People with weak legs after a stroke, a spinal injury or muscle disease can often stand, but tire after a few steps and cannot rise from a chair unaided. They need a soft exosuit, worn over ordinary clothes, that helps to straighten hip and knee in standing, walking and rising. The wearer bears her own weight. Therapists fit the suit in the clinic, and dealers in rehabilitation equipment supply it and renew its worn parts with hand tools.

The maker builds orthoses and small powered aids. It has no steel moulds made at this volume, and two fitters do all the assembly.

The middle-sized wearer is 1.70 m tall. Her hip joints are 176 mm apart and 408 mm above the knees. Her knee is 110 mm across, her thigh about 140 mm across at 160 mm above the knee, and her calf about 110 mm.

| Need | Target or limit |
|---|---|
| Volume | 150 suits a year |
| Wearers | 1.55 to 1.90 m tall, waists of 800 to 1,100 mm |
| Mass, ready to walk | 5.0 kg at most |
| Help at the nearly straight knee | 12 N m continuous, 24 N m peak |
| Peak help at the knee, bent anywhere up to 95° | 12 N m |
| Help at the hip | 20 N m continuous, 35 N m peak |
| Knee speed to follow in walking | 400°/s |
| Free movement | knee 0 to 95°; hip 15° back to 95° forward; leg turned 25° either way and spread 30° |
| Rated drive power, both legs | 400 W |
| Running time | 4 h of therapy, walking half the time |
| Anything carried on the back | 160 mm deep, 300 mm wide at most |
| Surroundings | sweat and drips; cloth must be washable |
| Safety | a stop within the wearer's reach; she can sit down with the power gone; IEC 80601-2-78 |

# The design

## What the legs ask for

Three cases set the sizes: standing on a nearly straight knee (24 N m peak), rising from a chair with the knee well bent (12 N m), and the swing of a step, when the drive must give way at 400°/s. In the first two, hip and knee straighten together. In the third, the suit must mostly keep out of the way.

## Where to put the motors

A gearmotor of the needed power weighs about 0.73 kg.

| Layout | Result at the brief's limits |
|---|---|
| A motor at each hip and knee | Four weigh 2.9 kg and leave 2.1 kg for everything else. A rigid hip also needs three axes a side to let the leg turn and spread. |
| Two motors at the knees | Each adds 0.73 × 0.408² = 0.12 kg m² to a weak leg's swing, and the hip gets no help. |
| Two winches on the back, one tendon a leg | 1.5 kg of motors, none of it on the legs, and nothing rigid across the hip. |

I take the third. Each tendon runs down behind the hip, round the outer thigh, over a cam ahead of the knee, and ends on the shank. One pull straightens both joints. The price is that hip and knee of one leg can't be driven apart; the wearer's muscles share out the pull. A rubber band ahead of each hip, 25 × 3 mm, brings the leg forward while the winch pays out.

## Cam and drum radius

The cam holds the tendon 67 mm from the hinge. I allow a fifth of the pull for friction in the guides.

- Motor: 24 V, 200 W, 0.22 N m, through a 26:1 gearhead of 80%.
- Continuous pull: 0.22 × 26 × 0.8 / 0.016 = 286 N at the drum, 229 N at the knee, so 15.3 N m.
- Peak pull: 500 N at the drum, 400 N at the knee, so 26.8 N m.
- Cord speed at 9,200 rpm: 963 / 26 × 0.016 = 0.59 m/s.

A 50 mm cam would give only 20 N m. A 100 mm cam would need 0.70 m/s at 400°/s, which the winch hasn't got. The drum's winding radius of 16 mm is boxed in likewise: at 20 mm the peak falls to 21 N m, and at 12 mm the cord runs at 0.44 m/s, where the knee wants 0.47.

Past about 20° of bend the tendon lifts off the cam's arc and runs straight to its nose. Its arm falls to 57 mm at 60° and 36 mm at 110°. That still leaves 400 × 0.036 = 14.4 N m at the deepest bend.

## Keeping the cord's pull off the gearhead

With the drum hung on the gearhead's 8 mm shaft, 500 N at 25 mm from its face would bend the shaft at about 250 MPa. So the drum runs on two 6902 bearings of its own, and the shaft only turns it through a key.

The full range of hip and knee takes some 370 mm of cord, or 3.7 turns. The drum has a helical groove with eight turns above the knot. A guard stands 1.2 mm over the groove's crests; the 1.5 mm cord can't pass that gap, even slack.

The cord leaves sideways and turns down over a pulley on a load cell, which sees 500 × √2 = 707 N of its 1,000 N. A 4 mm plate under winch and cell closes the sideways pull. What remains is 500 N downward a side. Four bushed M4 screws pass it to belt and stiffener, with a mean shear of 250 N each when both legs are at peak.

## A knee that ends at straight

A hinge on the outer side joins thigh and shank frame. The 12 mm cam runs in a fork on an 8 mm stainless pin and two flanged polymer bushes. The tendon's 400 N over two bores of 8 × 5.5 mm is 4.5 MPa; the straps' reaction comes on top.

The motor must never push the knee past straight. The cam's nose therefore meets a solid block on the thigh frame, 54 to 59 mm from the hinge, with at most 26.8 / 0.054 = 500 N at peak pull. A rubber pad just inside that, 0.8 mm proud, damps the last degree.

## What 150 suits a year allow

| Pieces | Material | Process, and what it asks |
|---|---|---|
| Thigh and shank frames | PA12 | laser-sintered; hollows need powder holes, hinge bores are reamed |
| Pack base, battery door, drum guards, hand control | PA12 | laser-sintered |
| Pack cover | ABS, 1.6 mm | vacuum-formed; 3° draft, large radii, bonded screw blocks |
| Carrier 2.5 mm, winch plate 4 mm | aluminium 6061-T6 | laser-cut flat |
| Winch housings | aluminium 6061-T6 | milled in three set-ups |
| Drums, bearing caps, pulleys, belt bushes | aluminium 6061-T6 | turned |
| Knee pins | stainless steel 303 | turned, flats milled |
| Belt, pouch, yoke, straps; pads | fabric; foam | cut flat, sewn |
| Belt stiffener | PP, 1.5 mm | cut flat |
| Hip bands, knee stops | natural rubber | cut from sheet |

Bought in: gearmotors, load cells, bearings, battery, fans, buckles, swivel blocks, PTFE tubes, the hand control's formed film and the ratchet dials that set the tendons' length.

## Power, stop and leads

Seven cells give 25.2 V × 3.5 Ah = 88 Wh. Each drive draws 8 A at most, or 202 W, so both together stay under the 20 A fuse. The stop button sits on the left shoulder pad, where either hand finds it. It has two contacts: one drops the supply relay, the other shuts the motor bridges, so one welded contact doesn't defeat it. There is no brake. The gearhead turns backward, so the wearer can sit down unpowered, and a chopper holds the rail under 31.5 V when the motors feed back. But a stop halfway out of a chair takes all help away at once, and she may fall. On each drive board, a relay that closes without power therefore shorts the motor's windings through resistors, so that the knee sinks slowly; it drops together with the supply relay. The resistors' size is to be tested, in mid-step too.

One coiled lead a leg runs from the pack to the thigh. A 132 mm lead loops outside the knee to the shank's sensor; the two boxes stand 122 mm apart when the leg is straight.

## Assembly and service

Winches, load cells and boards go on the carrier first, then base, wiring and cover. The finished harness slides over the unit and is held by four belt screws under a peel-off pad; the same four free it for washing, once the hand control is unplugged and the tendons are drawn out of the belt's guides. The orthoses are built apart and joined by tendon, band and lead.

A plugged 14 mm hole under each drum lets a dealer draw in a new tendon with the old one, and knot it with the pack shut. A hip band is renewed by hand, crimped ready to its buckle bar and to the ring of a new hip strap, which threads into the ladder lock. The PTFE liners in the thigh frames are belled hot in place: a way to renew these with hand tools is still to be found.

## Check against the brief

| Target | Verdict |
|---|---|
| 150 a year | No piece of ours needs a steel mould. Whether two fitters can assemble 150 suits isn't shown: their hours a suit have to be worked out |
| Wearers | Belt met: four lengths cover 740 to 1,220 mm. The leg frames come in one size, round a 140 mm thigh, and miss the tallest wearer's 140 × 1.90 / 1.70 = 156 mm: they must be sintered in several sizes, and how far hinge and strap eyes move with the cuff has to be worked out. Fit at both ends of the range is to be tested |
| 5.0 kg | Missed: estimated at 5.7 kg, to be weighed. Frames, housings and pack must be thinned as far as strength allows; the buyer is asked whether the rest of the 0.7 kg may stay |
| Knee 12 / 24 N m | Met by calculation: 15.3 / 26.8; guide friction, the frames' strength and, under continuous pull, the motors' heat in the pack to be tested |
| Bent knee 12 N m | Met by calculation: 14.4 at 110° |
| Hip 20 / 35 N m | 25 / 44 on an arm of 110 mm; the arm depends on the wearer, to be tested |
| 400°/s | 507°/s for the knee alone. If the hip bends at 200°/s in the same instant, the cord should run at 0.85 m/s; the controller must therefore start to pay out before the swing, and how early has to be worked out. To be tested |
| Free movement | Knee met: 0 to 110°. The hip has no hinge; the layout allows −20 to 110°, 30° of turn and 35° of spread, but cloth, bands and leads are to be tested on a wearer |
| 400 W | Met as the motors' rating, 2 × 200 W; with 202 W going into each drive, losses leave less than that at the shaft |
| 4 h | Not shown: 88 Wh / 22 W = 4.0 h, with no reserve, on an estimated draw; about 2 h of unbroken walking with full help. A worn battery will fall short, so a spare to change to, or a larger one at a cost in mass, is needed. To be tested |
| 160 × 300 mm | Met: 141 mm from the back, 257 mm wide behind it; the pouch's cloth wings run on round the flanks, flat on the belt |
| Sweat, drips, washing | Pack: vents only in the floor, film over the carrier; to be tested. Screw holes right through the hand control's floor would let sweat in, so the keypad's end 0.8 mm above its underside. The 0.5 mm gaps round its keys would let drips in, so a soft, clear film covers the keys together with the lamps close beside them; drips are to be tested here too. The lids of the leg sensors' boxes have no seal yet, and need one unless a test with sweat shows otherwise. Washing missed in part: the harness comes off, but the leg straps are stitched to their frames and can only be cleaned there. These ends must be made to open too, and be tested at peak pull; the upper thigh strap also hangs on the tendon by its swivel block, so the tendon must be drawn out of that as well |
| Safety | Stop in reach; sitting down unpowered, the slow sinking after a stop and the standard are to be tested |

The weak spots are the mass, the shared drive of hip and knee, the help that fades as the knee bends, and 1,000 N drawing the belt down when both legs pull at peak. Comfort under that load needs wearers to judge it.

The model below doesn't have the other sizes of leg frame, the thinned parts, the battery's reserve, a way to renew the liners or the opening strap ends yet. All of them, and the buyer's answer on mass, are needed before release.

design.py (build123d, millimetres) builds the pieces and their assembly, and ends with product, the parts list, where each made piece names the folder of its shop programs. Its other words: bodies: what moves as one, the first standing still; joins: how the copies of a body hold; joints: a tree, each at 0 in the pose drawn; stops: copies that meet at the end of a range; couples: gears, screws, belts and cables; cables: drawn only; order: each copy with the way it comes from, and how far; show: about six seconds of the product at work; stands: false if it is held, hung or bolted down; mounted: what a wall, door or bench holds; slings: cloth or cord fast to two bodies; bends: pressed aside as the other moves; part_of: the larger machine; yearly: how many are made in a year; spec: the ratings, loads, sizes and flows of such a product; drives: what moves each axis; unit: two parts of one bought reducer or screw. Part 1 of 4:

FILE: design.py
"""Myosuit: a soft lower-limb exosuit. Two winches in a pack each pull one tendon that straightens hip and knee."""
import math
from collections import namedtuple
from functools import cache

from build123d import *


# The wearer faces -x, and -y is her left. The trunk's origin lies amid the waist, at the belt pad's lower edge.
WAIST_Z = 695.9
HIP_Y, HIP_DROP, THIGH_LENGTH = 88, 83, 408
SIDES = ("left", "right")
LEG_TURN = {"left": -22, "right": 0}
HIP_FLEXION = {"left": 42, "right": -19}
KNEE_FLEXION = {"left": 60, "right": 13}
HIP_RANGE, TWIST_RANGE, SPREAD_RANGE, KNEE_RANGE = (-20, 110), (-30, 30), (-5, 35), (0, 110)

# Webbing, and the bars that it is looped round
WEB_W, WEB_T, BAND_T = 25, 1.5, 3
SLOT_W, BAR_W, BAR_T = 27, 6, 4
LOOP_LENGTH, LOOP_GAP, CRIMP_FROM, CRIMP_SQUEEZE = 22, 0.2, 13, 0.8
BINDING_W, BINDING_T = 10, 1
TAPE_T, PATCH = 1, (50, 25)  # hook and loop, both halves drawn as one
LOCK_PITCH, BUCKLE_PITCH, SLIDER_BAR = 13, 40, 24
CLIP_D, CLIP_T, CLIP_NECK, CLIP_REACH, CLIP_ANGLE = 26, 6, 8, 14, 35

# Waist belt: its inner face in plan, as (direction from behind toward the left, distance from the middle, radius of the next corner)
BELT_PLAN = ((0, 105.5, 55), (60, 156, 60), (90, 158, 62), (164, 123, 60), (180, 116, 0))
BELT_T, BELT_FOOT, BELT_TOPS = 3, 20, (155, 154, 143, 124, 121)
BELT_LAP, LAP_TAPE_Z = 75, (40, 90)  # each end reaches this far past the middle
STIFFENER_T, STIFFENER_FOOT, STIFFENER_TOPS = 1.5, 40, (151, 118, 104, 104)
BELT_PAD_T, BELT_PAD_TOPS, LINING_END = 5, (155, 140, 118, 118), 84
ANCHOR_Y, ANCHOR_Z, BELT_STRAP_Z, CHEST_Z = 97, (14, 124), 64, 197
BACK_PAD_T, BACK_PAD_Z = 8, (158, 340)
SHOULDER_PAD_T, SHOULDER_COVER_T, SHOULDER_PAD_W = 5, 2, 54

# Pack: rows are (height, depth from the carrier, half width, corner radius)
CARRIER_X, CARRIER_T, SHIELD_T, PLATE_T = 109, 2.5, 0.5, 4
DECK = CARRIER_X + CARRIER_T
WINCH_DECK = DECK + PLATE_T
PACK_WALL, PACK_FOOT, PACK_SEAM, PACK_EDGE, PACK_TUCK, PACK_LIP, PACK_DRAFT, SEAM_GAP = 1.6, 5, 40, 14, 14, 4, 3, 0.6
PACK_ROWS = ((PACK_SEAM, 120, 124, 66), (85, 122, 125, 68), (130, 123, 125, 68), (175, 121, 124, 68), (215, 110, 122, 66),
             (255, 87, 117, 60), (290, 63, 109, 52), (322, 40, 97, 37))
FLOOR = PACK_FOOT + PACK_WALL
TRIM_GAP, SEAL_T = 0.2, 0.8  # between the cover's trimmed rim and the shield; the hand socket's washer of 1, squeezed
CLOTH_T, POUCH_X, POUCH_Y, POUCH_R = 1, 237, 127, 69
YOKE_KNEE, YOKE_LEAN, YOKE_LENGTH, YOKE_W = 208, 35, 280, (108, 216)
CARRIER_EDGE = ((121, FLOOR + 1, 18), (121, 180, 300), (114, 255, 300), (96, 317, 14))  # half width, height, corner radius
SHIELD_EDGE = ((123.5, PACK_FOOT + 0.5, 14), (124, 190, 300), (117.5, 255, 300), (99, 319.5, 14))
PLATE_EDGE = ((60, 26, 10), (73, 18.5, 10), (97, 18.5, 12), (103, 50, 5), (62, 54, 5), (57, 66, 4))
PLATE_WINDOWS = ((-29, 45.5, 28, 25, 8), (29, 45.5, 28, 25, 8))  # middle, width, height, corner radius
# The middle window is round below, where the tendons' pull bends the carrier between the belt's bolts
CARRIER_WINDOWS = ((0, 141, 108, 122, 53), (0, 167, 108, 70, 8), (0, 245, 200, 58, 8), (0, 298, 160, 22, 8), *PLATE_WINDOWS,
                   *[(sense * y, z, wide, high, 8) for sense in (-1, 1) for y, z, wide, high in ((100, 115, 24, 50), (87, 159, 44, 22), (85, 194, 42, 20))])
BASE_SCREWS, COVER_BLOCKS_Z, BELT_BOLTS = ((20, 13), (112, 28)), (62, 192, 294), ((70, 60), (70, 136))
BELT_BUSH_D, BELT_BUSH_L, BELT_FLANGE_D, BELT_FLANGE_T = 16, SHIELD_T + BELT_T + STIFFENER_T, 26, TAPE_T
BOSS_D, BOSS_L, BLOCK_REACH, BLOCK_W = 9, 10, 8, 16
VENT_W, VENT_PITCH, VENTS, VENT_ROWS = 2.5, 5, 17, ((124, 134), (156, 172))
SWITCH_X, SWITCH_Z, SWITCH_HOLE = 129, 233, (19.6, 13.1)
FAN_X, FAN_Y, FAN, FAN_T, FAN_HOLES = 160, 71, 40, 10, 32
SOCKET_X, SOCKET_Y, HAND_SOCKET_X, HAND_SOCKET_Y, SOCKET_HOLE, SERVICE_HOLE = 118, 103, 128, -66, 8.3, 14
BATTERY, BAY_X, BAY_PLAY, DOOR, DOOR_T = (23, 76, 146), 191, 0.5, (27, 86), 3
LATCH_W, LATCH_T, LATCH_H, LATCH_GAP, LATCH_BARB, LEDGE_Z, FINGER_WELL = 12, 2, 22, 3, 1.5, 8, (18, 12, 6)
TONGUE_W, TONGUE_L, DETENT_Z, DETENT = 10, 16, 15, 0.8
CONTACT_Y, CONTACT_SCREWS, GUSSET_Y, EYELET_L = 10, 40, 34, 4
BAY_TOP = PACK_FOOT + DOOR_T + BATTERY[2] + BAY_PLAY + PACK_WALL

# Tendon, and the width of the grooves that it runs in
CORD_D, GROOVE_W = 1.5, 3

# Winch: heights from the housing's underside
WINCH_X, WINCH_Y, WINCH_Z = WINCH_DECK + 29.5, 29, 26
HOUSING_W, HOUSING_H, POCKET_D, POCKET_H, HEAD_ROOM_D, CORD_SLOT = 56, 39.3, 44, 30, 43, (-20, -10, 25)
MOUNT_HOLES, CAP_PCD, CAP_T, CAP_SPIGOT, GEAR_PCD = ((-21, 6), (21, 6), (-21, 33), (21, 33)), 50, 3, 6, 36
BACK_RELIEF = (5, 12, 27)  # depth, from, to
WAIST_D, WAIST_FROM = 50, 13  # above the cap's screws, the housing's round side is thinner
DRUM_BEARING, PULLEY_BEARING = (15, 19.2, 28, 7), (8, 11.5, 19, 6)  # 6902 and 698: bore, inner ring, outside, width
SEAT_PLAY, JOURNAL_PRESS, BOND_GAP, KEYWAY_PLAY, SEAT_LEAD, BORE_LEAD = 0.02, 0.01, 0.04, 0.06, 0.8, 1.2
DRUM_D, DRUM_ROOT, DRUM_NECK_D, DRUM_COLLAR_D, DRUM_Z = 31.7, 30.5, 18, 27, (7, 25)
GROOVE_FLOOR, GROOVE_ANGLE, DRUM_PITCH, KNOT_Z, KNOT_HOLE = 0.9, 60, 1.8, 9.5, 2  # eight turns lie between the knot and the groove's end
GUARD_TOP, GUARD_BORE, GUARD_WINDOW = 27, 34.1, (8.5, 25)  # 1.2 over the crests, so the tendon can't leave its groove
DRUM_TURNS = {"left": 4.5, "right": 6.25}  # as the legs stand; 2.7 stay on when hip and knee are fully bent, and 6.4 when they are straight
GEAR_D, GEAR_L, GEAR_RATIO, SHAFT_D, SHAFT_L, KEY_W, KEY_L, MOTOR_D, MOTOR_L, ENCODER_L = 42, 55, 26, 8, 26, 2, 20, 40, 60, 14
PULLEY_D, PULLEY_ROOT, PULLEY_LIP, PULLEY_Y, CELL_D, CELL_L, CELL_SCREWS = 30, 25, 1, 84, 24, 9, 16
PULLEY_W = PULLEY_BEARING[3] + PULLEY_LIP
WIND_R, PULLEY_R, CORD_Z = (DRUM_ROOT + CORD_D) / 2, (PULLEY_ROOT + CORD_D) / 2, 19
KEEPER_R, KEEPER_L, STANDOFF_D = 17.7, 20, 4.2
CORD_X, PULLEY_Z = WINCH_X - WIND_R, WINCH_Z + CORD_Z - PULLEY_R

# Boards: size, and the middle of each
BOARD_T, BOARD_LIFT, BOARD_INSET = 1.6, 8, 4
DRIVE_BOARD, DRIVE_Y, DRIVE_Z, TOP_BOARD, TOP_Y, TOP_Z = (52, 110), 82, 125, (90, 78), 48, 245
DRIVE_PLUGS = {"supply": (0, 49), "motor": (0, 38), "encoder": (-21, -25), "bus": (21, -25), "cell": (-11, -50), "fan": (0, -50), "leg": (11, -50)}
POWER_PLUGS = {"battery": (-8, -33), "switch": (-39, 6), "left": (12, -33), "right": (28, -33), "logic": (39, 3)}
MAIN_PLUGS = {"logic": (-39, 3), "left": (-12, -34), "right": (25, -34), "hand": (-26, 34)}
SENSOR_PLUG_X = 15

# Hand control on the left shoulder pad; x runs up the pad
CONTROL_AT, CONTROL_L, CONTROL_W, CONTROL_H, CONTROL_WALL, LID_H = 16, 100, (34, 26), 15, 1.6, 3
STOP_X, STOP_HOLE, KEYS_X, KEY_D, CONTROL_SCREWS = 24, 12, (50, 61, 72), 8, (7, 91)
KEY_BOARD, KEY_BOARD_X, KEY_BOARD_Z, KEY_HOLES, KEY_PLUG = (50, 20, 1.6), 61, 6, ((-20.5, -6.5), (17.5, 6.5)), (20, -3)
STOP_PADS = ((-22, 2), (-18.5, 4))  # on the board, a pair for each contact of the stop button
LAMPS_X, LAMP_Y, PIPE_D = range(47, 72, 4), 7, 2  # armed; five steps of help, or of charge; low battery or fault
FILM_ROOM, FILM_T, FILM_RIM = ((44.5, 77.5), (-5.5, 8.8), 1), 0.4, 2.2  # over keys and lamps, which stand up to 0.9 proud of the lid

# Knee: sizes of the left leg, about the hinge; x runs backward, z up the limb, and "out" is the distance to the outer side
CAM_OUT, CAM_T, CAM_R, CAM_NOSE, CAM_TAIL = 73, 12, 70, 114, 238
CAM_SLOTS, CAM_SLOT_R, CAM_SLOT_W = ((135, 154), (191, 224)), 53, 13
HUB_R, CAM_BOSS_R, CHEEK_T = 27, 42, 6
CORD_R = 67
PIN_D, BUSH_D, BUSH_FLANGE_D, BUSH_FLANGE_T, BUSH_L, KNEE_PLAY = 8, 10, 15, 1, 5.5, 0.2
FORK_GAP = CAM_T + 2 * (BUSH_FLANGE_T + KNEE_PLAY)
FORK_IN, FORK_OUT = CAM_OUT - FORK_GAP / 2, CAM_OUT + FORK_GAP / 2
STOP_R, STOP_T, STOP_SIZE, STOP_PROUD = 49.5, 4, (7, 10), 0.8
STOP_GROOVE_D, STOP_GROOVE_AT, STOP_GROOVE_SLANT = 4, (9.5, 1), 55  # where it crosses the stop block's face, and its slant
CHANNEL_D, TUBE_D, TUBE_BORE, BELL_R, BELL_L = 4.4, 4, 2.4, 8, 6

# Thigh frame: a cone round the thigh. Angles run from straight ahead toward the outer side.
THIGH_X, THIGH_R, THIGH_TAPER, THIGH_WALL, RIM_D = 28, 53, 0.13, 3.5, 9
THIGH_SIDE = ((-60, 63), (-12, 63), (30, 52), (58, 97), (94, 152), (99, 195), (-60, 143))
THIGH_INNER_END, THIGH_TOP = -62, (163, 0.33)
THIGH_BEADS, BEAD_D = (((24, 143), (46, 132), (72, 118)), ((15, 66), (20, 104), (24, 143))), 7
THIGH_WINDOWS = (((31, 138), (108, 174), (70, 127)), ((20, 73), (30, 128), (58, 119)), ((-15, 86), (-13, 138), (-41, 128)))
POD_AT, POD_ANGLE = (5, 50), 51
POD_ROWS = ((-2, -17, 27, 50, 83), (24, -27, 39, 38, 85), (52, -21, 45, 40, 86), (82, -13, 43, 48, 85), (110, -9, 32, 48, 80), (136, -6, 12, 40, 66))
POD_HOLLOW = ((10, -18, 26, 64, 76), (20, -20, 30, 65, 76), (34, -20, 32, 68, 76), (56, -15, 32, 70, 77), (80, -8, 29, 71, 80), (100, -5, 18, 68, 77), (116, -3, 9, 62, 71))
POD_POWDER_HOLES = ((20, 78), (44, 116))
RIDGE, RIDGE_D = ((-23, 73, 67), (-5, 78, 103), (23, 81, 135), (54, 78, 153), (87, 71, 164), (104, 58, 183)), 16
LINER_SCREW, LINER_SCREW_L = (0.18, (0.2, -0.7, 0.7)), 6.5  # how far along the ridge it stands, and the way it faces
THIGH_BOX = (27, 95, 86, 62)
LEAD_WAY = ((104, 68, 163), (86, 75, 142), (63, 86, 133))

# Shank frame: rows of the strut are (height, front, back, inner face, outer face)
STRUT_ROWS = ((-38, -36, 10, 65, 81), (-73, -44, 10, 61, 83), (-108, -44, 6, 56, 82), (-143, -44, -3, 49, 75), (-178, -45, -15, 42, 66), (-216, -46, -20, 32, 56))
STRUT_HOLLOW = ((-54, -25, 4, 67, 74), (-75, -27, 4, 65, 73), (-108, -27, 1, 60, 73), (-143, -27, -8, 53, 70), (-166, -27, -16, 49, 64))
POWDER_HOLES = ((-11, -66), (-16, -135))
SHIN_BAND = ((8, -94), 5, 58, 26, (-62, 84))  # centre, tilt, inner radius, height, angles
ANKLE_BAND = ((13, -232), 12, 57, 24, (-62, 62))
BAND_WALL, ROD_D, RUNG_Z = 7, 8, -168
HEEL = ((-7, 0), (-12, 1.5), (-25, -9), (-36, -31), (-27, -37), (-7, -17))  # section about the ankle strap's bar
RODS = ((4, 0, 2), (-36, -28, -18), (-56, -52, -44))
SHANK_CHANNEL = ((-34, 72, -72), (-34, 70, -110), (-34, 63, -150), (-34, 54, -182))
SHANK_BOX = (-18, 91, -94, 90)
DIAL_ANGLE, DIAL_D, DIAL_BASE_D, DIAL_BASE_H, DIAL_H, DIAL_SCREWS = 40, 34, 30, 8, 9, 16

# Sensor boxes on thigh and shank
BOX_L, BOX_W, BOX_R, BOX_WALL, BOX_DEPTH, LID_T = 62, 28, 6, 2, 10, 2
BOX_SCREWS, SENSOR_BOARD, SENSOR_HOLES, SENSOR_FLOOR = 52, (42, 22, 1), ((-18, 7.5), (18, -7.5)), 1.5
LEAD_D, LEAD_SINK = 3.5, 1.3  # a lead lies in an open groove, and the lid squeezes it by 0.45

# Leg straps: centre, tilt, radius, the angles of the arc, and the pad's height and angles
LEG_STRAPS = {"Upper thigh": ((31, 161), -16, 78, (166, 276), 52, (168, 236)),
              "Lower thigh": ((29, 82), 7, 67, (142, 272), 50, (146, 222)),
              "Calf": ((8, -97), 8, 60, (117, 272), 52, (140, 222)),
              "Ankle": ((13, -232), 12, 59, (92, 272), 38, (94, 214))}
PAD_T, LINER_T, KNEE_PAD_D, STRAP_TAIL = 5, 4, 48, 80
LINERS = {"Front thigh": (104, 2, 14, 68, 5), "Outer thigh": (81, 94, 25, 76, 16)}  # height, angle, half the angle it spans, width, corner radius
TAB_ANGLE, TAB_SLOPE, TAB_BEND, TAB_ROOT, TAB_L, TAB_W = 199, 30, 7, 14, 26, (25, 20, 12)
SHEAVE_D, SHEAVE_ROOT, SHEAVE_W, SHEAVE_X, SHEAVE_PIN, SWIVEL_X = 16, 13, 4.6, 20.5, 4, 8.5
GUIDE_TUBE_D, GUIDE_TUBE_L = 6, 50
HIP_CLIP_Z = 100

UP = (Align.CENTER, Align.CENTER, Align.MIN)


def sin(degrees):
    return math.sin(math.radians(degrees))


def cos(degrees):
    return math.cos(math.radians(degrees))


def polar(radius, degrees):
    return radius * cos(degrees), radius * sin(degrees)


def spot(place, x=0, y=0, z=0):
    """A point given in a place's own coordinates."""
    return (Location(place) * Pos(x, y, z)).position


def way(place, x, y, z):
    """A direction given in a place's own coordinates."""
    return spot(place, x, y, z) - spot(place)


def across(v):
    return Vector(v.X, -v.Y, v.Z)


def sided(place, side):
    """The same place on that side of the wearer, for a piece that is symmetric about its own XZ plane."""
    plane = Plane(place)
    return place if side == "left" else Plane(across(plane.origin), across(plane.x_dir), across(plane.z_dir)).location


def frame(origin, x_dir, z_dir):
    z = Vector(z_dir).normalized()
    return Plane(Vector(origin), Vector(x_dir) - z * z.dot(Vector(x_dir)), z).location


def block(place, xs, ys, zs, radius=0, mode=Mode.ADD):
    """A block between the given limits, its upright edges rounded."""
    with BuildPart() as part:
        with BuildSketch(Plane.XY.offset(zs[0])):
            with Locations((sum(xs) / 2, sum(ys) / 2)):
                RectangleRounded(xs[1] - xs[0], ys[1] - ys[0], radius) if radius else Rectangle(xs[1] - xs[0], ys[1] - ys[0])
        extrude(amount=zs[1] - zs[0])
    return add(place * part.part, mode=mode)


def peg(places, d, zs, mode=Mode.ADD):
    """A round boss or hole along each place's z."""
    with Locations(*[place * Pos(0, 0, zs[0]) for place in (places if isinstance(places, list) else [places])]):
        Cylinder(d / 2, zs[1] - zs[0], align=UP, mode=mode)


def both(size):
    return -size / 2, size / 2


def curve_through(points, ends=None):
    return Edge.make_spline([Vector(p) for p in points], ends)


def rod(curve, d):
    """A round rod along a smooth curve."""
    return Solid.sweep(Face(Wire.make_circle(d / 2, Plane(curve @ 0, z_dir=curve % 0))), Wire([curve]))


def swell(place, rows, fullness=3.5):
    """A smooth body along a place's z through rows (z, x0, x1, y0, y1), each section a full oval."""
    bulge = lambda v: math.copysign(abs(v) ** (2 / fullness), v)
    sections = []
    for z, x0, x1, y0, y1 in rows:
        points = [spot(place, (x0 + x1 + (x1 - x0) * bulge(cos(a))) / 2, (y0 + y1 + (y1 - y0) * bulge(sin(a))) / 2, z) for a in range(-75, 285, 30)]
        sections.append(Wire([Edge.make_spline(points, periodic=True, parameters=list(range(13)))]))
    return Solid.make_loft(sections)


def turned(profile):
    """A piece of revolution about z from its half section (radius, height)."""
    with BuildPart() as part:
        with BuildSketch(Plane.XZ):
            Polygon(*profile, align=None)
        revolve(axis=Axis.Z)
    return part.part


def bell(d, length, beyond=0):
    """A mouth that opens from that diameter on an arc, and runs on straight."""
    rim = (d / 2 + BELL_R - math.sqrt(BELL_R ** 2 - length ** 2), length)
    with BuildPart() as part:
        with BuildSketch(Plane.XZ):
            with BuildLine():
                TangentArc((d / 2, 0), rim, tangent=(0, 1))
                Polyline(rim, *[(rim[0], length + beyond)] * (beyond > 0), (0, length + beyond), (0, 0), (d / 2, 0))
            make_face()
        revolve(axis=Axis.Z)
    return part.part


def tube(d, bore, z0, z1):
    return turned([(bore / 2, z0), (d / 2, z0), (d / 2, z1), (bore / 2, z1)])


TRUNK = Pos(0, 0, WAIST_Z)
HIP = {side: TRUNK * Pos(0, HIP_Y * (-1 if side == "left" else 1), -HIP_DROP) * Rot(0, 0, LEG_TURN[side]) for side in SIDES}
THIGH = {side: HIP[side] * Rot(0, HIP_FLEXION[side], 0) * Pos(0, 0, -THIGH_LENGTH) for side in SIDES}
SHANK = {side: THIGH[side] * Rot(0, -KNEE_FLEXION[side], 0) for side in SIDES}
KNEE = Plane.XZ.location  # its z points to the outer side


# ---------------------------------------------------------------- Cloth: cut flat, drawn as it lies on the wearer

# A strip's path lists the corners of its middle line: (point, bend radius, width, axis). The width is a size or (from, to).
# The axis is the way across the strip there; left out, it stays as it was; MEET turns it so that the next run suits the next axis.
Strip = namedtuple("Strip", "path t ends", defaults=((0, 0),))
Rib = namedtuple("Rib", "centre axis normal lo hi")
MEET = "meet"


def ribs(strip):
    """The lines across a strip where its runs and bends meet, and each bend's angle and radius."""
    points = [Vector(row[0]) for row in strip.path]
    spans = [Vector(*(row[2] if isinstance(row[2], tuple) else both(row[2]))) for row in strip.path]
    runs = [(b - a).normalized() for a, b in zip(points, points[1:])]
    axis = Vector(strip.path[0][3])
    normal = runs[0].cross(axis).normalized()
    square_end = lambda k: Rib(points[k], normal.cross(runs[k]), normal, spans[k].X, spans[k].Y)
    lines, bends = [square_end(0)], []
    for k, (_, radius, _, *given) in enumerate(strip.path[1:-1], 1):
        if given:
            axis = normal.cross(runs[k].cross(Vector(strip.path[k + 1][3]))) if given[0] is MEET else Vector(given[0])
        axis = (axis - normal * normal.dot(axis)).normalized()
        axis *= math.copysign(1, axis.dot(normal.cross(runs[k - 1])))
        before, after = (run - axis * run.dot(axis) for run in runs[k - 1:k + 1])
        angle = math.degrees(math.atan2(before.cross(after).dot(axis), before.dot(after)))
        for other, square in ((k - 1, before), (k + 1, after)):
            share = radius * math.tan(math.radians(abs(angle)) / 2) / square.length / (points[other] - points[k]).length
            span = (spans[k] + (spans[other] - spans[k]) * share) / square.length
            normal = square.normalized().cross(axis)
            lines.append(Rib(points[k] + (points[other] - points[k]) * share, axis, normal, span.X, span.Y))
        bends.append((angle, radius))
    return lines + [square_end(-1)], bends


def run_of(strip, k):
    """The place at the start of a strip's run k: x along it, z out of its middle plane."""
    a, b = ribs(strip)[0][2 * k:2 * k + 2]
    return frame(a.centre, b.centre - a.centre, a.normal)


def laid(strip):
    """The solid of a strip: flat runs, joined by bends."""
    lines, bends = ribs(strip)
    solids = []
    for k, (a, b) in enumerate(zip(lines[::2], lines[1::2])):
        if (b.centre - a.centre).length > 0.01:
            run = Face(Wire.make_polygon([rib.centre + rib.axis * side for rib, side in ((a, a.lo), (b, b.lo), (b, b.hi), (a, a.hi))]))
            for rib, radius in ((a, strip.ends[0] * (k == 0)), (b, strip.ends[1] * (k == len(bends)))):
                if radius:
                    run = run.fillet_2d(radius, [v for v in run.vertices() if (Vector(v) - rib.centre).cross(rib.axis).length < 0.01])
            solids.append(Solid.extrude(run.translate(-a.normal * strip.t / 2), a.normal * strip.t))
    for a, b, (angle, radius) in zip(lines[1::2], lines[2::2], bends):
        pivot = Axis(a.centre - a.normal * math.copysign(radius, angle), a.axis * math.copysign(1, angle))
        drift = (b.centre - a.centre).dot(a.axis)
        rise_lo, rise_hi, steps = drift + b.lo - a.lo, drift + b.hi - a.hi, int(abs(angle) / 15) + 3
        sections = [Wire.make_polygon([a.centre + a.axis * side + a.normal * (strip.t * up) for side, up in
                                       ((a.lo + rise_lo * i / steps, -0.5), (a.hi + rise_hi * i / steps, -0.5), (a.hi + rise_hi * i / steps, 0.5), (a.lo + rise_lo * i / steps, 0.5))]
                                      ).rotate(pivot, abs(angle) * i / steps) for i in range(steps + 1)]
        solids.append(Solid.revolve(Face(sections[0]), abs(angle), pivot) if abs(rise_lo) + abs(rise_hi) < 1e-4 else Solid.make_loft(sections))
    return solids[0].fuse(*solids[1:], glue=True, tol=1e-4) if solids[1:] else solids[0]


def lift(t=WEB_T):
    """From the middle of a bar to the middle of the webbing round it, which bends no tighter than its thickness."""
    return max(BAR_T / 2, t) + t / 2 + 0.05


def loop(bar, t=WEB_T, gap=LOOP_GAP, width=WEB_W):
    """A strap's end, from its tip, folded back round a bar; the strap leaves along the bar's x, under it."""
    h, back = lift(t), -(BAR_W + t) / 2 - 0.05
    low = t + gap - h
    return [(spot(bar, x, 0, z), radius, width, way(bar, 0, 1, 0)) for x, z, radius in ((LOOP_LENGTH, low, 0), (11, low, 5), (4, h, 5), (back, h, h), (back, -h, h))]


def leaving(bar, distance, radius, t=WEB_T, axis=None):
    """The first corner of a strap, that far from its bar."""
    return spot(bar, distance, 0, -lift(t)), radius, WEB_W, axis or way(bar, 0, 1, 0)


def arc(radius, start, end, width):
    """Corners for an arc about z, between two angles from ahead toward the outer side."""
    count = math.ceil((end - start) / 90)
    step = (end - start) / count
    return [((*polar(-radius / cos(step / 2), start + step * (k + 0.5)), 0), radius, width) for k in range(count)]


def tangent(radius, angle):
    """A place on a circle about z: x along it toward larger angles, z outward."""
    return frame((*polar(-radius, angle), 0), (*polar(-1, angle + 90), 0), (*polar(-1, angle), 0))


def cuff(radius, angles, width, t, corner):
    """A pad that lies round a limb, with rounded ends."""
    flat = math.degrees((corner + 0.5) / radius)
    start, end = angles[0] + flat, angles[1] - flat
    return Strip([(spot(tangent(radius, start), -corner - 0.5), 0, width, (0, 0, 1)), *arc(radius, start, end, width), (spot(tangent(radius, end), corner + 0.5), 0, width)],
                 t, (corner, corner))


def mirrored(strip):
    flip = lambda width: (-width[1], -width[0]) if isinstance(width, tuple) else width
    return strip._replace(path=[(across(Vector(p)), r, flip(w), *[a if a is MEET else -across(Vector(a)) for a in axis]) for p, r, w, *axis in strip.path])


def facing(strip, t, face=1):
    """A layer of that thickness on one face of a strip."""
    (lines, bends), shift = ribs(strip), face * (strip.t + t) / 2
    path = [(Vector(row[0]) + (a.normal + b.normal) * shift / (1 + a.normal.dot(b.normal)), row[1] + shift * math.copysign(1, angle), row[2], b.axis)
            for row, a, b, (angle, _) in zip(strip.path, [lines[0], *lines[1::2]], [*lines[::2], lines[-1]], [(0, 0), *bends, (0, 0)])]
    return Strip(path, t, strip.ends)


def tilted(centre, tilt):
    return Pos(centre[0], 0, centre[1]) * Rot(0, tilt, 0)


# ---------------------------------------------------------------- Standard parts

def screw(d, length, head_d, head_h, kind):
    """A cap, button, pan or countersunk screw; the origin is on the face that bears, or on the countersunk head's top."""
    r, tip = d / 2, 0.12 * d
    head = {"cap": [(r, 0), (head_d / 2, 0), (head_d / 2, 0.9 * head_h), (0.45 * head_d, head_h), (0, head_h)],
            "button": [(r, 0), (head_d / 2, 0), (head_d / 2, 0.15 * head_h), (0.42 * head_d, 0.55 * head_h), (0.22 * head_d, head_h), (0, head_h)],
            "pan": [(r, 0), (head_d / 2, 0), (head_d / 2, 0.55 * head_h), (0.33 * head_d, head_h), (0, head_h)],
            "sunk": [(r, -head_h), (head_d / 2, 0), (0, 0)]}[kind]
    point = [(0, -length), (0.1 * d, -length), (r, 0.8 * d - length)] if kind == "pan" else [(0, -length), (r - tip, -length), (r, tip - length)]
    with BuildPart() as part:
        add(turned(point + head))
        with BuildSketch(Plane.XY.offset(head[-1][1])):
            if kind == "pan":
                Rectangle(d, d / 4)
                Rectangle(d / 4, d)
            else:
                RegularPolygon((0.39 if kind == "cap" else 0.31) * d, 6, major_radius=False)
        extrude(amount=-0.55 * head_h, mode=Mode.SUBTRACT)
    return part.part


def countersunk_hole(d, depth, above):
    """The hole for an ISO 10642 screw whose head's top is at the origin."""
    head, bore = 1.12 * d + 0.02, 0.56 * d
    return turned([(0, -depth), (bore, -depth), (bore, bore - head), (head, 0), (head, above), (0, above)])


def bearing_ring(size, which):
    bore, inner, outside, width = size
    return tube(inner, bore, 0, width) if which == "inner" else tube(outside, inner + 0.2, 0, width)


def make_lock_nut():
    with BuildPart() as part:
        with BuildSketch():
            RegularPolygon(2.75, 6, major_radius=False)
        extrude(amount=2.4)
        add(turned([(0, 2.4), (2.6, 2.4), (2.6, 3.4), (2.2, 4), (0, 4)]))
        peg(Pos(), 3, (0, 4), Mode.SUBTRACT)
    return part.part


def make_clip_ring():
    with BuildPart() as part:
        add(tube(12, 6, 0, 0.7))
        with BuildSketch():
            Polygon((0, 2.6), (4, 2.6), (7, 3.4), (7, -3.4), (4, -2.6), (0, -2.6), align=None)
        extrude(amount=1, mode=Mode.SUBTRACT)
    return part.part


# ---------------------------------------------------------------- Knee orthoses

def strap_bars(name):
    """The bars at a leg strap's outer and inner end, about the strap's own centre."""
    radius, angles = LEG_STRAPS[name][2:4]
    return (tangent(radius, angles[0]) * Pos(-LOOP_LENGTH - 1, 0, lift()), tangent(radius, angles[1]) * Rot(0, 0, 180) * Pos(-LOOP_LENGTH - 1, 0, lift()))


def tape_angles(name):
    radius, angles = LEG_STRAPS[name][2:4]
    return angles[1] - math.degrees(STRAP_TAIL / (radius + WEB_T + TAPE_T)), angles[1]


def leg_strap(name):
    """Sewn round the frame's bar; drawn through the buckle and laid back on itself, where hook and loop keep its length."""
    (outer, inner), (radius, angles) = strap_bars(name), LEG_STRAPS[name][2:4]
    over, (tip, end) = radius + WEB_T + TAPE_T, tape_angles(name)
    return Strip([*loop(outer), *arc(radius, *angles, WEB_W), *loop(inner, gap=TAPE_T)[:0:-1], *arc(over, tip, end, WEB_W)[::-1], (spot(tangent(over, tip), -6), 0, WEB_W)], WEB_T, (0, 4))


def strap_tape(name):
    return cuff(LEG_STRAPS[name][2] + (WEB_T + TAPE_T) / 2, tape_angles(name), WEB_W - 1, TAPE_T, 1)


def strap_pad(name):
    radius, _, width, angles = LEG_STRAPS[name][2:]
    return cuff(radius - (WEB_T + PAD_T) / 2, angles, width, PAD_T, 9)


def clip_seat(angle):
    """Where a buckle's round foot bears on the frame, seen from its bar."""
    return Pos(-CLIP_NECK, 0, 0) * Rot(0, -angle, 0) * Pos(-CLIP_REACH, 0, -BAR_T / 2)


def thigh_radius(z):
    return THIGH_R + THIGH_TAPER * z


def on_thigh(angle, z, out=0):
    return Vector(THIGH_X, 0, z) + Vector(*polar(-thigh_radius(z) - out, angle))


def on_shin(angle, z):
    (top_x, top_z), (foot_x, foot_z) = SHIN_BAND[0], ANKLE_BAND[0]
    return Vector(top_x + (foot_x - top_x) * (z - top_z) / (foot_z - top_z), 0, z) + Vector(*polar(-SHIN_BAND[2] - BAND_WALL / 2, angle))


def outer(points):
    return [Vector(x, -out, z) for x, out, z in points]


def box_place(x, out, z, angle):
    return KNEE * Pos(x, z, out - LID_T) * Rot(0, 0, angle)


STRAP_AT = {name: tilted(*row[:2]) for name, row in LEG_STRAPS.items()}
TAB_AT = {name: STRAP_AT[name] * strap_bars(name)[0] for name in LEG_STRAPS}
BUCKLE_AT = {name: STRAP_AT[name] * strap_bars(name)[1] for name in LEG_STRAPS}
THIGH_STRAPS, SHANK_STRAPS = list(LEG_STRAPS)[:2], list(LEG_STRAPS)[2:]
HIP_CLIP_AT = frame(on_thigh(0, HIP_CLIP_Z, 9), (-0.22, 0, 1), (-1, 0, -0.22)) * clip_seat(0).inverse()
THIGH_SEATS = [BUCKLE_AT[name] * clip_seat(CLIP_ANGLE) for name in THIGH_STRAPS] + [HIP_CLIP_AT * clip_seat(0)]
SHANK_SEATS = [BUCKLE_AT[name] * clip_seat(CLIP_ANGLE) for name in SHANK_STRAPS]
THIGH_BOX_AT, SHANK_BOX_AT = box_place(*THIGH_BOX), box_place(*SHANK_BOX)
DIAL_AT = tilted(*ANKLE_BAND[:2]) * tangent(ANKLE_BAND[2] + BAND_WALL + 2, DIAL_ANGLE) * Rot(0, 0, 90)
STOP_AT = frame((polar(STOP_R, CAM_NOSE)[0], -CAM_OUT, polar(STOP_R, CAM_NOSE)[1]), (cos(CAM_NOSE), 0, sin(CAM_NOSE)), (sin(CAM_NOSE), 0, -cos(CAM_NOSE)))
CAM_EXIT = 224
KNEE_IN, KNEE_OUT = FORK_IN - CHEEK_T, FORK_OUT + CHEEK_T
PIN_HEAD_D, PIN_HEAD_T, PIN_FLATS, KNEE_CAP_T = 18, 2, 13, 3
PIN_TAP, PIN_DRILL, DIAL_SINK, LID_SEAT = 11, 14, 7.4, 1.2
PIN_L = KNEE_OUT - KNEE_CAP_T - KNEE_IN - PIN_HEAD_T


def on_cam(angle):
    """A point of the tendon on the cam, and its way toward the foot."""
    return Vector(CORD_R * cos(angle), -CAM_OUT, CORD_R * sin(angle)), Vector(-sin(angle), 0, cos(angle))


def lead_hole(end):
    """The way of a lead through a sensor box's end wall; z points out."""
    return Pos(end * BOX_L / 2, end * 6.5, -LEAD_SINK) * Rot(0, 0, 90 - end * 90) * Rot(0, 90, 0)


def lead_groove(place, reach):
    """Open toward the lid, so that a lead is laid in with its plug on."""
    block(place, (-2 * LEAD_D, LEAD_D / 2), both(LEAD_D + 0.3), reach, LEAD_D / 2, Mode.SUBTRACT)


RIDGE_WAY = curve_through(outer(RIDGE)[::-1])
SHANK_WAY = curve_through([on_cam(CAM_EXIT)[0], *outer(SHANK_CHANNEL), spot(DIAL_AT, DIAL_BASE_D / 2, 0, 3)], [on_cam(CAM_EXIT)[1], way(DIAL_AT, -1, 0, -0.2)])
LEAD_GROOVE = curve_through([*outer(LEAD_WAY), spot(THIGH_BOX_AT * lead_hole(1), 0, 0, 9)], [Vector(-0.45, -0.25, -0.85), way(THIGH_BOX_AT, -1, 0, 0)])
LINER_SCREW_AT = frame(RIDGE_WAY @ LINER_SCREW[0], LINER_SCREW[1], RIDGE_WAY % LINER_SCREW[0]) * Rot(0, 90, 0) * Pos(0, 0, TUBE_D / 2 + LINER_SCREW_L)
MOUTHS = [Plane(RIDGE_WAY @ at, z_dir=RIDGE_WAY % at * sense) for at, sense in ((0.045, -1), (0.945, 1))]


def thigh_liner(name):
    z, _, half, width, corner = LINERS[name]
    return cuff(thigh_radius(z) - LINER_T / 2 - (corner + 0.5) ** 2 / 2 / thigh_radius(z), (-half, half), width, LINER_T, corner)


def thigh_liner_at(name):
    z, angle = LINERS[name][:2]
    return Pos(THIGH_X, 0, z) * Rot(0, 0, angle) * Pos(-thigh_radius(z), 0, 0) * Rot(0, -math.degrees(math.atan(THIGH_TAPER)), 0) * Pos(thigh_radius(z), 0, 0)


def shin_liner(band_row):
    return cuff(band_row[2] - LINER_T / 2, (-56, 56), band_row[3] - 4, LINER_T, 5)


def bar(place, span=SLOT_W):
    """A bar with round edges for a webbing loop."""
    with BuildPart() as part:
        with BuildSketch(Plane.XZ):
            SlotOverall(BAR_W, BAR_T)
        extrude(amount=span / 2 + 1, both=True)
    add(place * part.part)


def strap_tab(place):
    """An eye in a frame's edge, with room for the loop; its bar flares into both cheeks."""
    with BuildPart() as eye:
        with BuildSketch(Plane.XZ) as side:
            Polygon((BAR_W / 2 + 2, 3), (-11, 3), (-25, -9), (-22, -13.5), (-9, -3), (BAR_W / 2 + 2, -3), align=None)
            fillet(side.vertices(), 2)
        extrude(amount=SLOT_W / 2 + 4, both=True)
    add(place * eye.part)
    block(place, (-7, LOOP_LENGTH + 8), both(SLOT_W), (-5, 5), 1, Mode.SUBTRACT)
    with BuildPart() as flared:
        for y, flare in ((-SLOT_W / 2, 1.6), (-WEB_W / 2 - 0.1, 0), (WEB_W / 2 + 0.1, 0), (SLOT_W / 2, 1.6)):
            with BuildSketch(Plane.XZ.offset(y)):
                SlotOverall(BAR_W + flare, BAR_T + flare)
        loft(ruled=True)
    add(place * flared.part)


def buckle_room(place):
    block(place, (-CLIP_NECK - 3, LOOP_LENGTH + 8), both(SLOT_W + 7), (-5, 12), mode=Mode.SUBTRACT)


def seat_holes(seats):
    """Room for each buckle's foot, and the hole for its insert."""
    for seat in seats:
        block(seat, (-CLIP_D / 2 - 1, CLIP_REACH + 3), both(SLOT_W + 8), (0, 12), 10, Mode.SUBTRACT)
    peg(seats, 5, (-16, 1), Mode.SUBTRACT)


def box_body(place):
    with BuildPart() as blister:
        for z, flare in ((-BOX_DEPTH - 7, 8), (0, 0)):
            with BuildSketch(Plane.XY.offset(z)):
                RectangleRounded(BOX_L + 1.5 * flare, BOX_W + flare, BOX_R + flare / 2)
        loft(ruled=True)
    add(place * blister.part)


def box_pocket(place, leads):
    """The pocket for a sensor board, with posts for its screws, holes for the lid's, and a groove for each lead."""
    block(place, both(SENSOR_BOARD[0] + 3), both(BOX_W - 2 * BOX_WALL), (-BOX_DEPTH, 1), 2, Mode.SUBTRACT)
    posts = [place * Pos(x, y, -BOX_DEPTH) for x, y in SENSOR_HOLES]
    peg(posts, 5.5, (-1, SENSOR_FLOOR))
    peg(posts, 1.7, (-5, SENSOR_FLOOR + 1), Mode.SUBTRACT)
    peg([place * Pos(x, 0, 0) for x in both(BOX_SCREWS)], 1.7, (-6, 1), Mode.SUBTRACT)
    for end in leads:
        lead_groove(place * lead_hole(end), (-11, 9))
        block(place * Rot(0, 0, 90 - end * 90), (SENSOR_BOARD[0] / 2 - 1, BOX_L / 2 - 2.5), (3, 9.5), (-6.5, 1), 1.5, Mode.SUBTRACT)  # the lead sinks to its plug here


@cache
def make_left_thigh_frame():
    cone = lambda out, z0, z1: Pos(THIGH_X, 0, 0) * turned([(0, z0), (thigh_radius(z0) + out, z0), (thigh_radius(z1) + out, z1), (0, z1)]).rotate(Axis.Z, 60)
    rim_z = lambda angle: (THIGH_TOP[0] + THIGH_TOP[1] * (THIGH_X - (THIGH_R + 2) * cos(angle))) / (1 + THIGH_TOP[1] * THIGH_TAPER * cos(angle)) - 1
    pod = frame((POD_AT[0], 0, POD_AT[1]), (-sin(POD_ANGLE), 0, cos(POD_ANGLE)), (cos(POD_ANGLE), 0, sin(POD_ANGLE)))
    stop_face = [(p.X, p.Z) for p in (spot(STOP_AT, x, 0, 1) for x in (-5, CAM_R + 1 - STOP_R))]
    with BuildPart() as part:
        # Cuff round the front of the thigh, with windows and a rolled rim above and below
        add(cone(THIGH_WALL, 40, 210))
        with BuildSketch(Plane.XZ):
            Polygon(*THIGH_SIDE, align=None)
        extrude(amount=100, both=True, mode=Mode.INTERSECT)
        with BuildSketch():
            Polygon((THIGH_X, 0), (THIGH_X + 120, 0), (THIGH_X + 120, 120), Vector(THIGH_X, 0) + Vector(*polar(-140, THIGH_INNER_END)), align=None)
        extrude(amount=220, mode=Mode.SUBTRACT)
        for corners in THIGH_WINDOWS:
            middle = sum(angle for angle, _ in corners) / 3
            plane = Plane(Pos(THIGH_X, 0, 0) * tangent(45, middle))
            with BuildSketch(plane) as window:
                Polygon(*[tuple(plane.to_local_coords(on_thigh(*corner, THIGH_WALL)))[:2] for corner in corners], align=None)
                fillet(window.vertices(), 3.5)
            extrude(window.sketch.faces()[0], amount=45, dir=plane.z_dir, mode=Mode.SUBTRACT)
        add(rod(curve_through([on_thigh(angle, rim_z(angle), 3) for angle in range(THIGH_INNER_END - 1, 150, 20)]), RIM_D))
        add(rod(curve_through([on_thigh(angle, THIGH_SIDE[0][1] + 1, 3) for angle in range(THIGH_INNER_END - 1, 60, 20)]), RIM_D))
        for bead in THIGH_BEADS:
            add(rod(curve_through([on_thigh(angle, z, 2.6) for angle, z in bead]), BEAD_D))
        # Pod on the outer side, with the ridge that holds the tendon's channel
        add(swell(pod, POD_ROWS, 4))
        add(rod(RIDGE_WAY, RIDGE_D))
        box_body(THIGH_BOX_AT)
        peg(LINER_SCREW_AT, 7, (-4, 0))
        # Fork
        with BuildPart(mode=Mode.ADD) as fork:
            with BuildSketch(Plane.XZ.offset(KNEE_IN)) as arm:
                Polygon((-14, 14), (12, 8), (41, 56), (22, 74), (-7, 64), align=None)
                Circle(HUB_R)
                fillet([v for v in arm.vertices() if abs(Vector(v).length - HUB_R) < 0.1 and v.Y > 5], 14)
            extrude(amount=KNEE_OUT - KNEE_IN)
            fillet(fork.faces().sort_by(Axis.Y)[0].edges(), 2.5)
        peg(THIGH_SEATS, CLIP_D, (-14, 0))
        add(cone(0, 20, 220), mode=Mode.SUBTRACT)
        with BuildSketch(Plane.XZ.offset(FORK_IN)):
            Polygon((-60, -40), (60, -40), (60, 20), (30, 42), (-8, 42), *stop_face, polar(CAM_R + 3, 135), align=None)
        extrude(amount=FORK_GAP, mode=Mode.SUBTRACT)
        # The cam's nose meets this block when the knee is straight; the rubber in its pocket damps the last degree
        block(STOP_AT * Rot(90, 0, 0), (-6, 11.5), (0, 19), both(FORK_GAP + 2), 1)
        block(STOP_AT, both(STOP_SIZE[0] + 1), both(STOP_SIZE[1] + 1.4), (-1, STOP_T - STOP_PROUD), 1.5, Mode.SUBTRACT)
        peg(STOP_AT * Pos(*STOP_GROOVE_AT) * Rot(0, STOP_GROOVE_SLANT, 0), STOP_GROOVE_D, both(16), Mode.SUBTRACT)  # groove for the tendon at full bend
        block(TAB_AT["Upper thigh"], (-7, LOOP_LENGTH), both(SLOT_W + 16), (-12, 5), mode=Mode.SUBTRACT)
        for name in THIGH_STRAPS:
            strap_tab(TAB_AT[name])
            buckle_room(BUCKLE_AT[name])
        seat_holes(THIGH_SEATS)
        box_pocket(THIGH_BOX_AT, (-1, 1))
        add(rod(LEAD_GROOVE, LEAD_D + 3), mode=Mode.SUBTRACT)  # the lead's plug passes through
        add(swell(pod, POD_HOLLOW), mode=Mode.SUBTRACT)
        peg([KNEE * Pos(x, z, 0) for x, z in POD_POWDER_HOLES], 10, (55, 73), Mode.SUBTRACT)
        # Tendon channel, with a bell at each mouth for the ends of its liner
        add(rod(RIDGE_WAY.trim(0.035, 0.955), CHANNEL_D), mode=Mode.SUBTRACT)
        for mouth in MOUTHS:
            add(mouth * bell(CHANNEL_D - 0.2, BELL_L + 0.4, 16), mode=Mode.SUBTRACT)
        peg(LINER_SCREW_AT, 2.3, (-LINER_SCREW_L - 1, 1), Mode.SUBTRACT)  # this screw's tip keeps the liner from creeping
        peg(KNEE, PIN_D, (KNEE_IN - 1, KNEE_OUT), Mode.SUBTRACT)
        block(KNEE, both(PIN_FLATS + 0.4), both(PIN_HEAD_D + 0.6), (KNEE_IN - 1, KNEE_IN + PIN_HEAD_T), 2, Mode.SUBTRACT)
        peg(KNEE, PIN_HEAD_D + 0.6, (KNEE_OUT - KNEE_CAP_T, KNEE_OUT + 1), Mode.SUBTRACT)
    return part.part


def cam_outline(radius, nose):
    """The cam seen from the side, out to that radius."""
    with BuildSketch() as outline:
        with BuildLine():
            Polyline(polar(radius, CAM_TAIL), (-20, -64), (8, -64), (8, 0), (4, HUB_R - 2), polar(40, CAM_NOSE + 6), polar(45, CAM_NOSE), polar(radius, CAM_NOSE))
            CenterArc((0, 0), radius, CAM_NOSE, CAM_TAIL - CAM_NOSE)
        make_face()
        fillet(outline.vertices().sort_by_distance((*polar(radius, CAM_NOSE), 0))[0], nose)
    return outline.sketch


def cam_slots():
    with BuildSketch() as slots:
        for start, end in CAM_SLOTS:
            with BuildLine(mode=Mode.PRIVATE):
                line = CenterArc((0, 0), CAM_SLOT_R, start, end - start)
            SlotArc(line, CAM_SLOT_W)
    return slots.sketch


def band(centre, tilt, radius, height, angles):
    """A band round the front of the shin."""
    with BuildPart() as part:
        with BuildSketch(Plane.XZ):
            with Locations((radius + BAND_WALL / 2, 0)):
                RectangleRounded(BAND_WALL, height, 2.5)
        revolve(axis=Axis.Z, revolution_arc=angles[1] - angles[0])
    return tilted(centre, tilt) * Rot(0, 0, 180 + angles[0]) * part.part


@cache
def make_left_shank_frame():
    with BuildPart() as part:
        # Cam, with two slots, a raised boss and the groove for the tendon
        with BuildSketch(Plane.XZ.offset(CAM_OUT - CAM_T / 2)):
            add(cam_outline(CAM_R, 10))
            Circle(HUB_R)
            add(cam_slots(), mode=Mode.SUBTRACT)
        extrude(amount=CAM_T)
        fillet(part.edges().filter_by(Axis.Y, reverse=True), 1.8)
        with BuildPart() as boss:
            with BuildSketch(Plane.XZ.offset(CAM_OUT)):
                Circle(CAM_BOSS_R)
                Circle(HUB_R + 1, mode=Mode.SUBTRACT)
                Polygon((0, 0), polar(90, CAM_NOSE + 10), (-90, -40), polar(90, 280), align=None, mode=Mode.INTERSECT)
            extrude(amount=FORK_GAP / 2 + CHEEK_T - 1)
            fillet(boss.faces().sort_by(Axis.Y)[0].edges().sort_by(SortBy.LENGTH)[-1], 5)
        # Strut, bands, and the ladder between the bands
        with BuildPart():
            add(swell(Rot(180, 0, 0), [(-z, *rest) for z, *rest in STRUT_ROWS]))
            extrude(KNEE * offset(cam_slots(), 1.8, mode=Mode.PRIVATE), amount=KNEE_OUT + 10, mode=Mode.SUBTRACT)
        add(band(*SHIN_BAND))
        add(band(*ANKLE_BAND))
        top, foot = SHIN_BAND[0][1], ANKLE_BAND[0][1] + 10
        for angles in RODS:
            add(rod(curve_through([on_shin(angle, z) for angle, z in zip(angles, (top, RUNG_Z, foot))]), ROD_D))
        for start, end in ((RODS[1][1], RODS[2][1]), (RODS[0][1], 52)):
            add(rod(curve_through([on_shin(angle, RUNG_Z) for angle in (start, (start + end) / 2, end)]), ROD_D - 2))
        box_body(SHANK_BOX_AT)
        peg(SHANK_SEATS, CLIP_D, (-8, 0))
        peg(DIAL_AT, DIAL_BASE_D, (-8, 0))
        # A solid heel ties the ankle strap's eye to band and strut, under the dial's seat
        with BuildSketch(Plane(TAB_AT["Ankle"] * Rot(90, 0, 0))) as heel:
            Polygon(*HEEL, align=None)
            fillet(heel.vertices(), 2)
        extrude(amount=SLOT_W / 2 + 3.5, both=True)
        peg(tilted(*ANKLE_BAND[:2]), 2 * ANKLE_BAND[2] - 0.2, (-20, 20), Mode.SUBTRACT)
        peg(Pos(ANKLE_BAND[0][0], 0, ANKLE_BAND[0][1]) * Rot(0, -2, 0), 2 * ANKLE_BAND[2] - 2, (0, 120), Mode.SUBTRACT)
        for name in SHANK_STRAPS:
            strap_tab(TAB_AT[name])
            buckle_room(BUCKLE_AT[name])
        seat_holes(SHANK_SEATS)
        box_pocket(SHANK_BOX_AT, (1,))
        add(swell(Rot(180, 0, 0), [(-z, *rest) for z, *rest in STRUT_HOLLOW]), mode=Mode.SUBTRACT)
        peg([KNEE * Pos(x, z, 0) for x, z in POWDER_HOLES], 10, (45, 68), Mode.SUBTRACT)
        add(DIAL_AT * turned([(0, 0), (DIAL_BASE_D / 2 + 0.4, 0), (DIAL_BASE_D / 2 + 0.4, DIAL_BASE_H - 1), (DIAL_D / 2 + 1, DIAL_BASE_H - 1), (DIAL_D / 2 + 1, 30), (0, 30)]), mode=Mode.SUBTRACT)
        for x in both(DIAL_SCREWS):
            add(DIAL_AT * Pos(x, 0, -DIAL_SINK) * Rot(180, 0, 0) * countersunk_hole(3, 9, 4), mode=Mode.SUBTRACT)
        # The tendon's groove round the cam, and its channel down the strut
        with BuildSketch(Plane.XZ.offset(CAM_OUT - GROOVE_W / 2)):
            Polygon((0, 0), polar(90, CAM_NOSE - 5), (-110, 0), polar(100, CAM_EXIT + 9), align=None)
            add(cam_outline(CORD_R - CORD_D / 2, 7), mode=Mode.SUBTRACT)
            Circle(CAM_SLOT_R + CAM_SLOT_W / 2 + 1, mode=Mode.SUBTRACT)
        extrude(amount=GROOVE_W, mode=Mode.SUBTRACT)
        add(rod(SHANK_WAY, CHANNEL_D), mode=Mode.SUBTRACT)
        peg(KNEE, BUSH_D, (KNEE_IN, KNEE_OUT), Mode.SUBTRACT)
    return part.part


def make_right_thigh_frame():
    return mirror(make_left_thigh_frame(), Plane.XZ)


def make_right_shank_frame():
    return mirror(make_left_shank_frame(), Plane.XZ)


def make_knee_pin():
    """The flats of its head hold it in the fork, while the screw is tightened and while the knee turns"""
    r, head, end = (PIN_D - 0.04) / 2, PIN_HEAD_D / 2, PIN_HEAD_T + PIN_L
    with BuildPart() as part:
        add(turned([(0, 0), (head - 0.5, 0), (head, 0.5), (head, PIN_HEAD_T), (r, PIN_HEAD_T), (r, end - 0.5), (r - 0.5, end), (2, end), (2, end - PIN_TAP),
                    (1.65, end - PIN_TAP), (1.65, end - PIN_DRILL), (0, end - PIN_DRILL - 1)]))
        block(Pos(), both(PIN_FLATS), both(PIN_HEAD_D + 2), (-1, end + 1), mode=Mode.INTERSECT)
    return part.part


def make_knee_cap():
    return turned([(2.25, 0), (PIN_HEAD_D / 2, 0), (PIN_HEAD_D / 2, KNEE_CAP_T - 0.5), (PIN_HEAD_D / 2 - 0.5, KNEE_CAP_T), (4.5, KNEE_CAP_T), (2.25, KNEE_CAP_T - 2.25)])


def make_knee_bush():
    r = BUSH_D / 2 + 0.02
    return turned([(PIN_D / 2 + 0.02, BUSH_FLANGE_T), (BUSH_FLANGE_D / 2, BUSH_FLANGE_T), (BUSH_FLANGE_D / 2, 0), (r, 0), (r, BUSH_FLANGE_T - BUSH_L + 0.4),
                   (r - 0.3, BUSH_FLANGE_T - BUSH_L), (PIN_D / 2 + 0.02, BUSH_FLANGE_T - BUSH_L)])


def make_knee_stop():
    with BuildPart() as part:
        block(Pos(), both(STOP_SIZE[0]), both(STOP_SIZE[1]), (0, STOP_T), 1.5)
    return part.part

def make_knee_pad():
    with BuildPart() as part:
        Cylinder(KNEE_PAD_D / 2, LINER_T, align=UP)
    return part.part


def make_sensor_lid():
    with BuildPart() as part:
        block(Pos(), both(BOX_L), both(BOX_W), (0, LID_T), BOX_R)
        fillet(part.faces().sort_by(Axis.Z)[-1].edges(), 1.2)
        for y in both(BOX_W - 2 * BOX_WALL - 1.8):
            block(Pos(0, y, 0), both(SENSOR_BOARD[0] - 2), both(1.2), (-1, 0))
        peg([Pos(x, 0, 0) for x in both(BOX_SCREWS)], 2.6, (-1, LID_T), Mode.SUBTRACT)
        peg([Pos(x, 0, 0) for x in both(BOX_SCREWS)], 4.8, (LID_SEAT, LID_T), Mode.SUBTRACT)
    return part.part


def make_dial_housing():
    with BuildPart() as part:
        Cylinder(DIAL_BASE_D / 2, DIAL_BASE_H, align=UP)
        peg(Pos(), 8, (DIAL_BASE_H, DIAL_BASE_H + 5))
        peg([Pos(x, 0, 0) for x in both(DIAL_SCREWS)], 3, (0, 6), Mode.SUBTRACT)
        peg(Pos(DIAL_BASE_D / 2, 0, 3) * Rot(0, 90, 0), 3, (-3, 1), Mode.SUBTRACT)
    return part.part


def make_dial_knob():
    with BuildPart() as part:
        Cylinder(DIAL_D / 2, DIAL_H, align=UP)
        fillet(part.faces().sort_by(Axis.Z)[-1].edges(), 4)
        with PolarLocations(DIAL_D / 2 + 1.2, 16):
            Cylinder(2.2, DIAL_H, align=UP, mode=Mode.SUBTRACT)
        peg(Pos(), 8.1, (0, 5.1), Mode.SUBTRACT)
    return part.part


def make_channel_liner(side):
    """Pushed through the ridge, then belled at both ends with a hot former."""
    with BuildPart() as part:
        add(rod(RIDGE_WAY.trim(0.04, 0.95), TUBE_D))
        for mouth in MOUTHS:
            add(mouth * bell(TUBE_D - 0.4, BELL_L))
            add(mouth * bell(TUBE_BORE - 0.4, BELL_L, 1), mode=Mode.SUBTRACT)
        add(rod(RIDGE_WAY, TUBE_BORE), mode=Mode.SUBTRACT)
    return part.part if side == "left" else mirror(part.part, Plane.XZ)


# ---------------------------------------------------------------- Harness

UPRIGHT = (0, 0, 1)


def belt_face(k, out, y, z):
    """A place on flat k of the belt's left half, that far outside its inner face: x down, z outward."""
    angle, distance, _ = BELT_PLAN[k]
    return frame(((distance + out + y * sin(angle)) / cos(angle), y, z), (0, 0, -1), (cos(angle), -sin(angle), 0))


def belt_corner(k, out, next_out, z=0):
    """Where flat k of the belt's left half meets the next, each that far outside the inner face."""
    (a, p, _), (b, q, _) = BELT_PLAN[k:k + 2]
    p, q = p + out, q + next_out
    return Vector((p * sin(b) - q * sin(a)) / sin(b - a), (p * cos(b) - q * cos(a)) / sin(b - a), z)


def round_back(out, low, tops):
    """The corners of a layer of the belt, from the left hip round the back to the right."""
    left = [(belt_corner(k, out, out), BELT_PLAN[k][2] + out, (low, tops[k]), UPRIGHT) for k in range(3)]
    return left[::-1] + [(across(point), *rest) for point, *rest in left]


def across_front(out, reach, low, tops):
    """A layer of the lap, from its right end to its left, where it lies one layer further in."""
    inner, radius = out - BELT_T - TAPE_T, BELT_PLAN[3][2] + out
    corners = ((across(spot(belt_face(3, out, -reach, 0))), 0), (across(belt_corner(3, out, out)), radius), (belt_corner(3, inner, out), radius), (spot(belt_face(3, inner, -reach, 0)), 0))
    return [(*corner, (low, top), UPRIGHT) for corner, top in zip(corners, tops)]


def lining(out, t, low, tops):
    """Stiffener or pad; it ends under the anchor straps, and leaves the front to the lap."""
    end = (spot(belt_face(3, out, -LINING_END, 0)), 0, (low, tops[3]), UPRIGHT)
    return Strip([end, *round_back(out, low, tops), (across(end[0]), *end[1:])], t, (10, 10))


# The ends lap by 150 on hook and loop, under the buckled strap, and close on waists of 860 to 980.
# This is the middle size: the others are cut 120 shorter, and 120 and 240 longer, at the flanks
FRONT_TOP, END_TOP = BELT_TOPS[3:]
WAIST_BELT = Strip([*across_front(1.5 * BELT_T + TAPE_T, BELT_LAP, BELT_FOOT, (END_TOP, END_TOP, FRONT_TOP))[:3], *round_back(BELT_T / 2, BELT_FOOT, BELT_TOPS),
                    *across_front(BELT_T / 2, BELT_LAP, BELT_FOOT, (FRONT_TOP, FRONT_TOP, END_TOP, END_TOP))[1:]], BELT_T, (10, 10))
LAP_TAPE = Strip(across_front(BELT_T + TAPE_T / 2, BELT_LAP - 3, LAP_TAPE_Z[0], [LAP_TAPE_Z[1]] * 4), TAPE_T)
BELT_STIFFENER = lining(-STIFFENER_T / 2, STIFFENER_T, STIFFENER_FOOT, STIFFENER_TOPS)
BELT_PAD = lining(-STIFFENER_T - TAPE_T - BELT_PAD_T / 2, BELT_PAD_T, 0, BELT_PAD_TOPS)  # it covers the belt's screws, and peels off to reach them
BELT_PATCHES = [belt_face(k, -STIFFENER_T - TAPE_T, y, z) for k, y, z in ((0, -30, 98), (1, -140, 82), (3, -98, 72))]

BACK_X = CARRIER_X - SHIELD_T - TAPE_T - BACK_PAD_T / 2
BACK_PATCHES = [frame((BACK_X + BACK_PAD_T / 2, -50, z), (0, 1, 0), (1, 0, 0)) for z in (210, 280)]
BACK_PAD = Strip([((x, y, 0), radius, (BACK_PAD_Z[0], top), UPRIGHT) for x, y, radius, top in
                  ((76, -130, 0, 270), (BACK_X, -92, 40, BACK_PAD_Z[1]), (BACK_X, 92, 40, BACK_PAD_Z[1]), (76, 130, 0, 270))], BACK_PAD_T, (14, 14))

# The pouch wraps the drive unit from one side of the belt to the other; the yoke runs on from it to the shoulders.
POUCH_SEAM = [belt_face(1, BELT_T + CLOTH_T / 2, y, 0).position for y in (-153, -POUCH_Y)]
POUCH_HALF = [(POUCH_SEAM[0], 0, (22, 108), UPRIGHT), (POUCH_SEAM[1], 30, (24, 108)),
              (Vector(POUCH_X - POUCH_R * (1 - sin(15) / cos(15)), -POUCH_Y, 0), POUCH_R, (42, 160)),
              (Vector(POUCH_X, -POUCH_Y + POUCH_R * (1 - sin(30) / cos(30)), 0), POUCH_R, (46, 212))]
POUCH = Strip(POUCH_HALF + [(across(p), *rest) for p, *rest in POUCH_HALF[::-1]], CLOTH_T, (6, 6))
YOKE_AT = frame((POUCH_X - CLOTH_T, 0, YOKE_KNEE), (-sin(YOKE_LEAN), 0, cos(YOKE_LEAN)), (cos(YOKE_LEAN), 0, sin(YOKE_LEAN)))
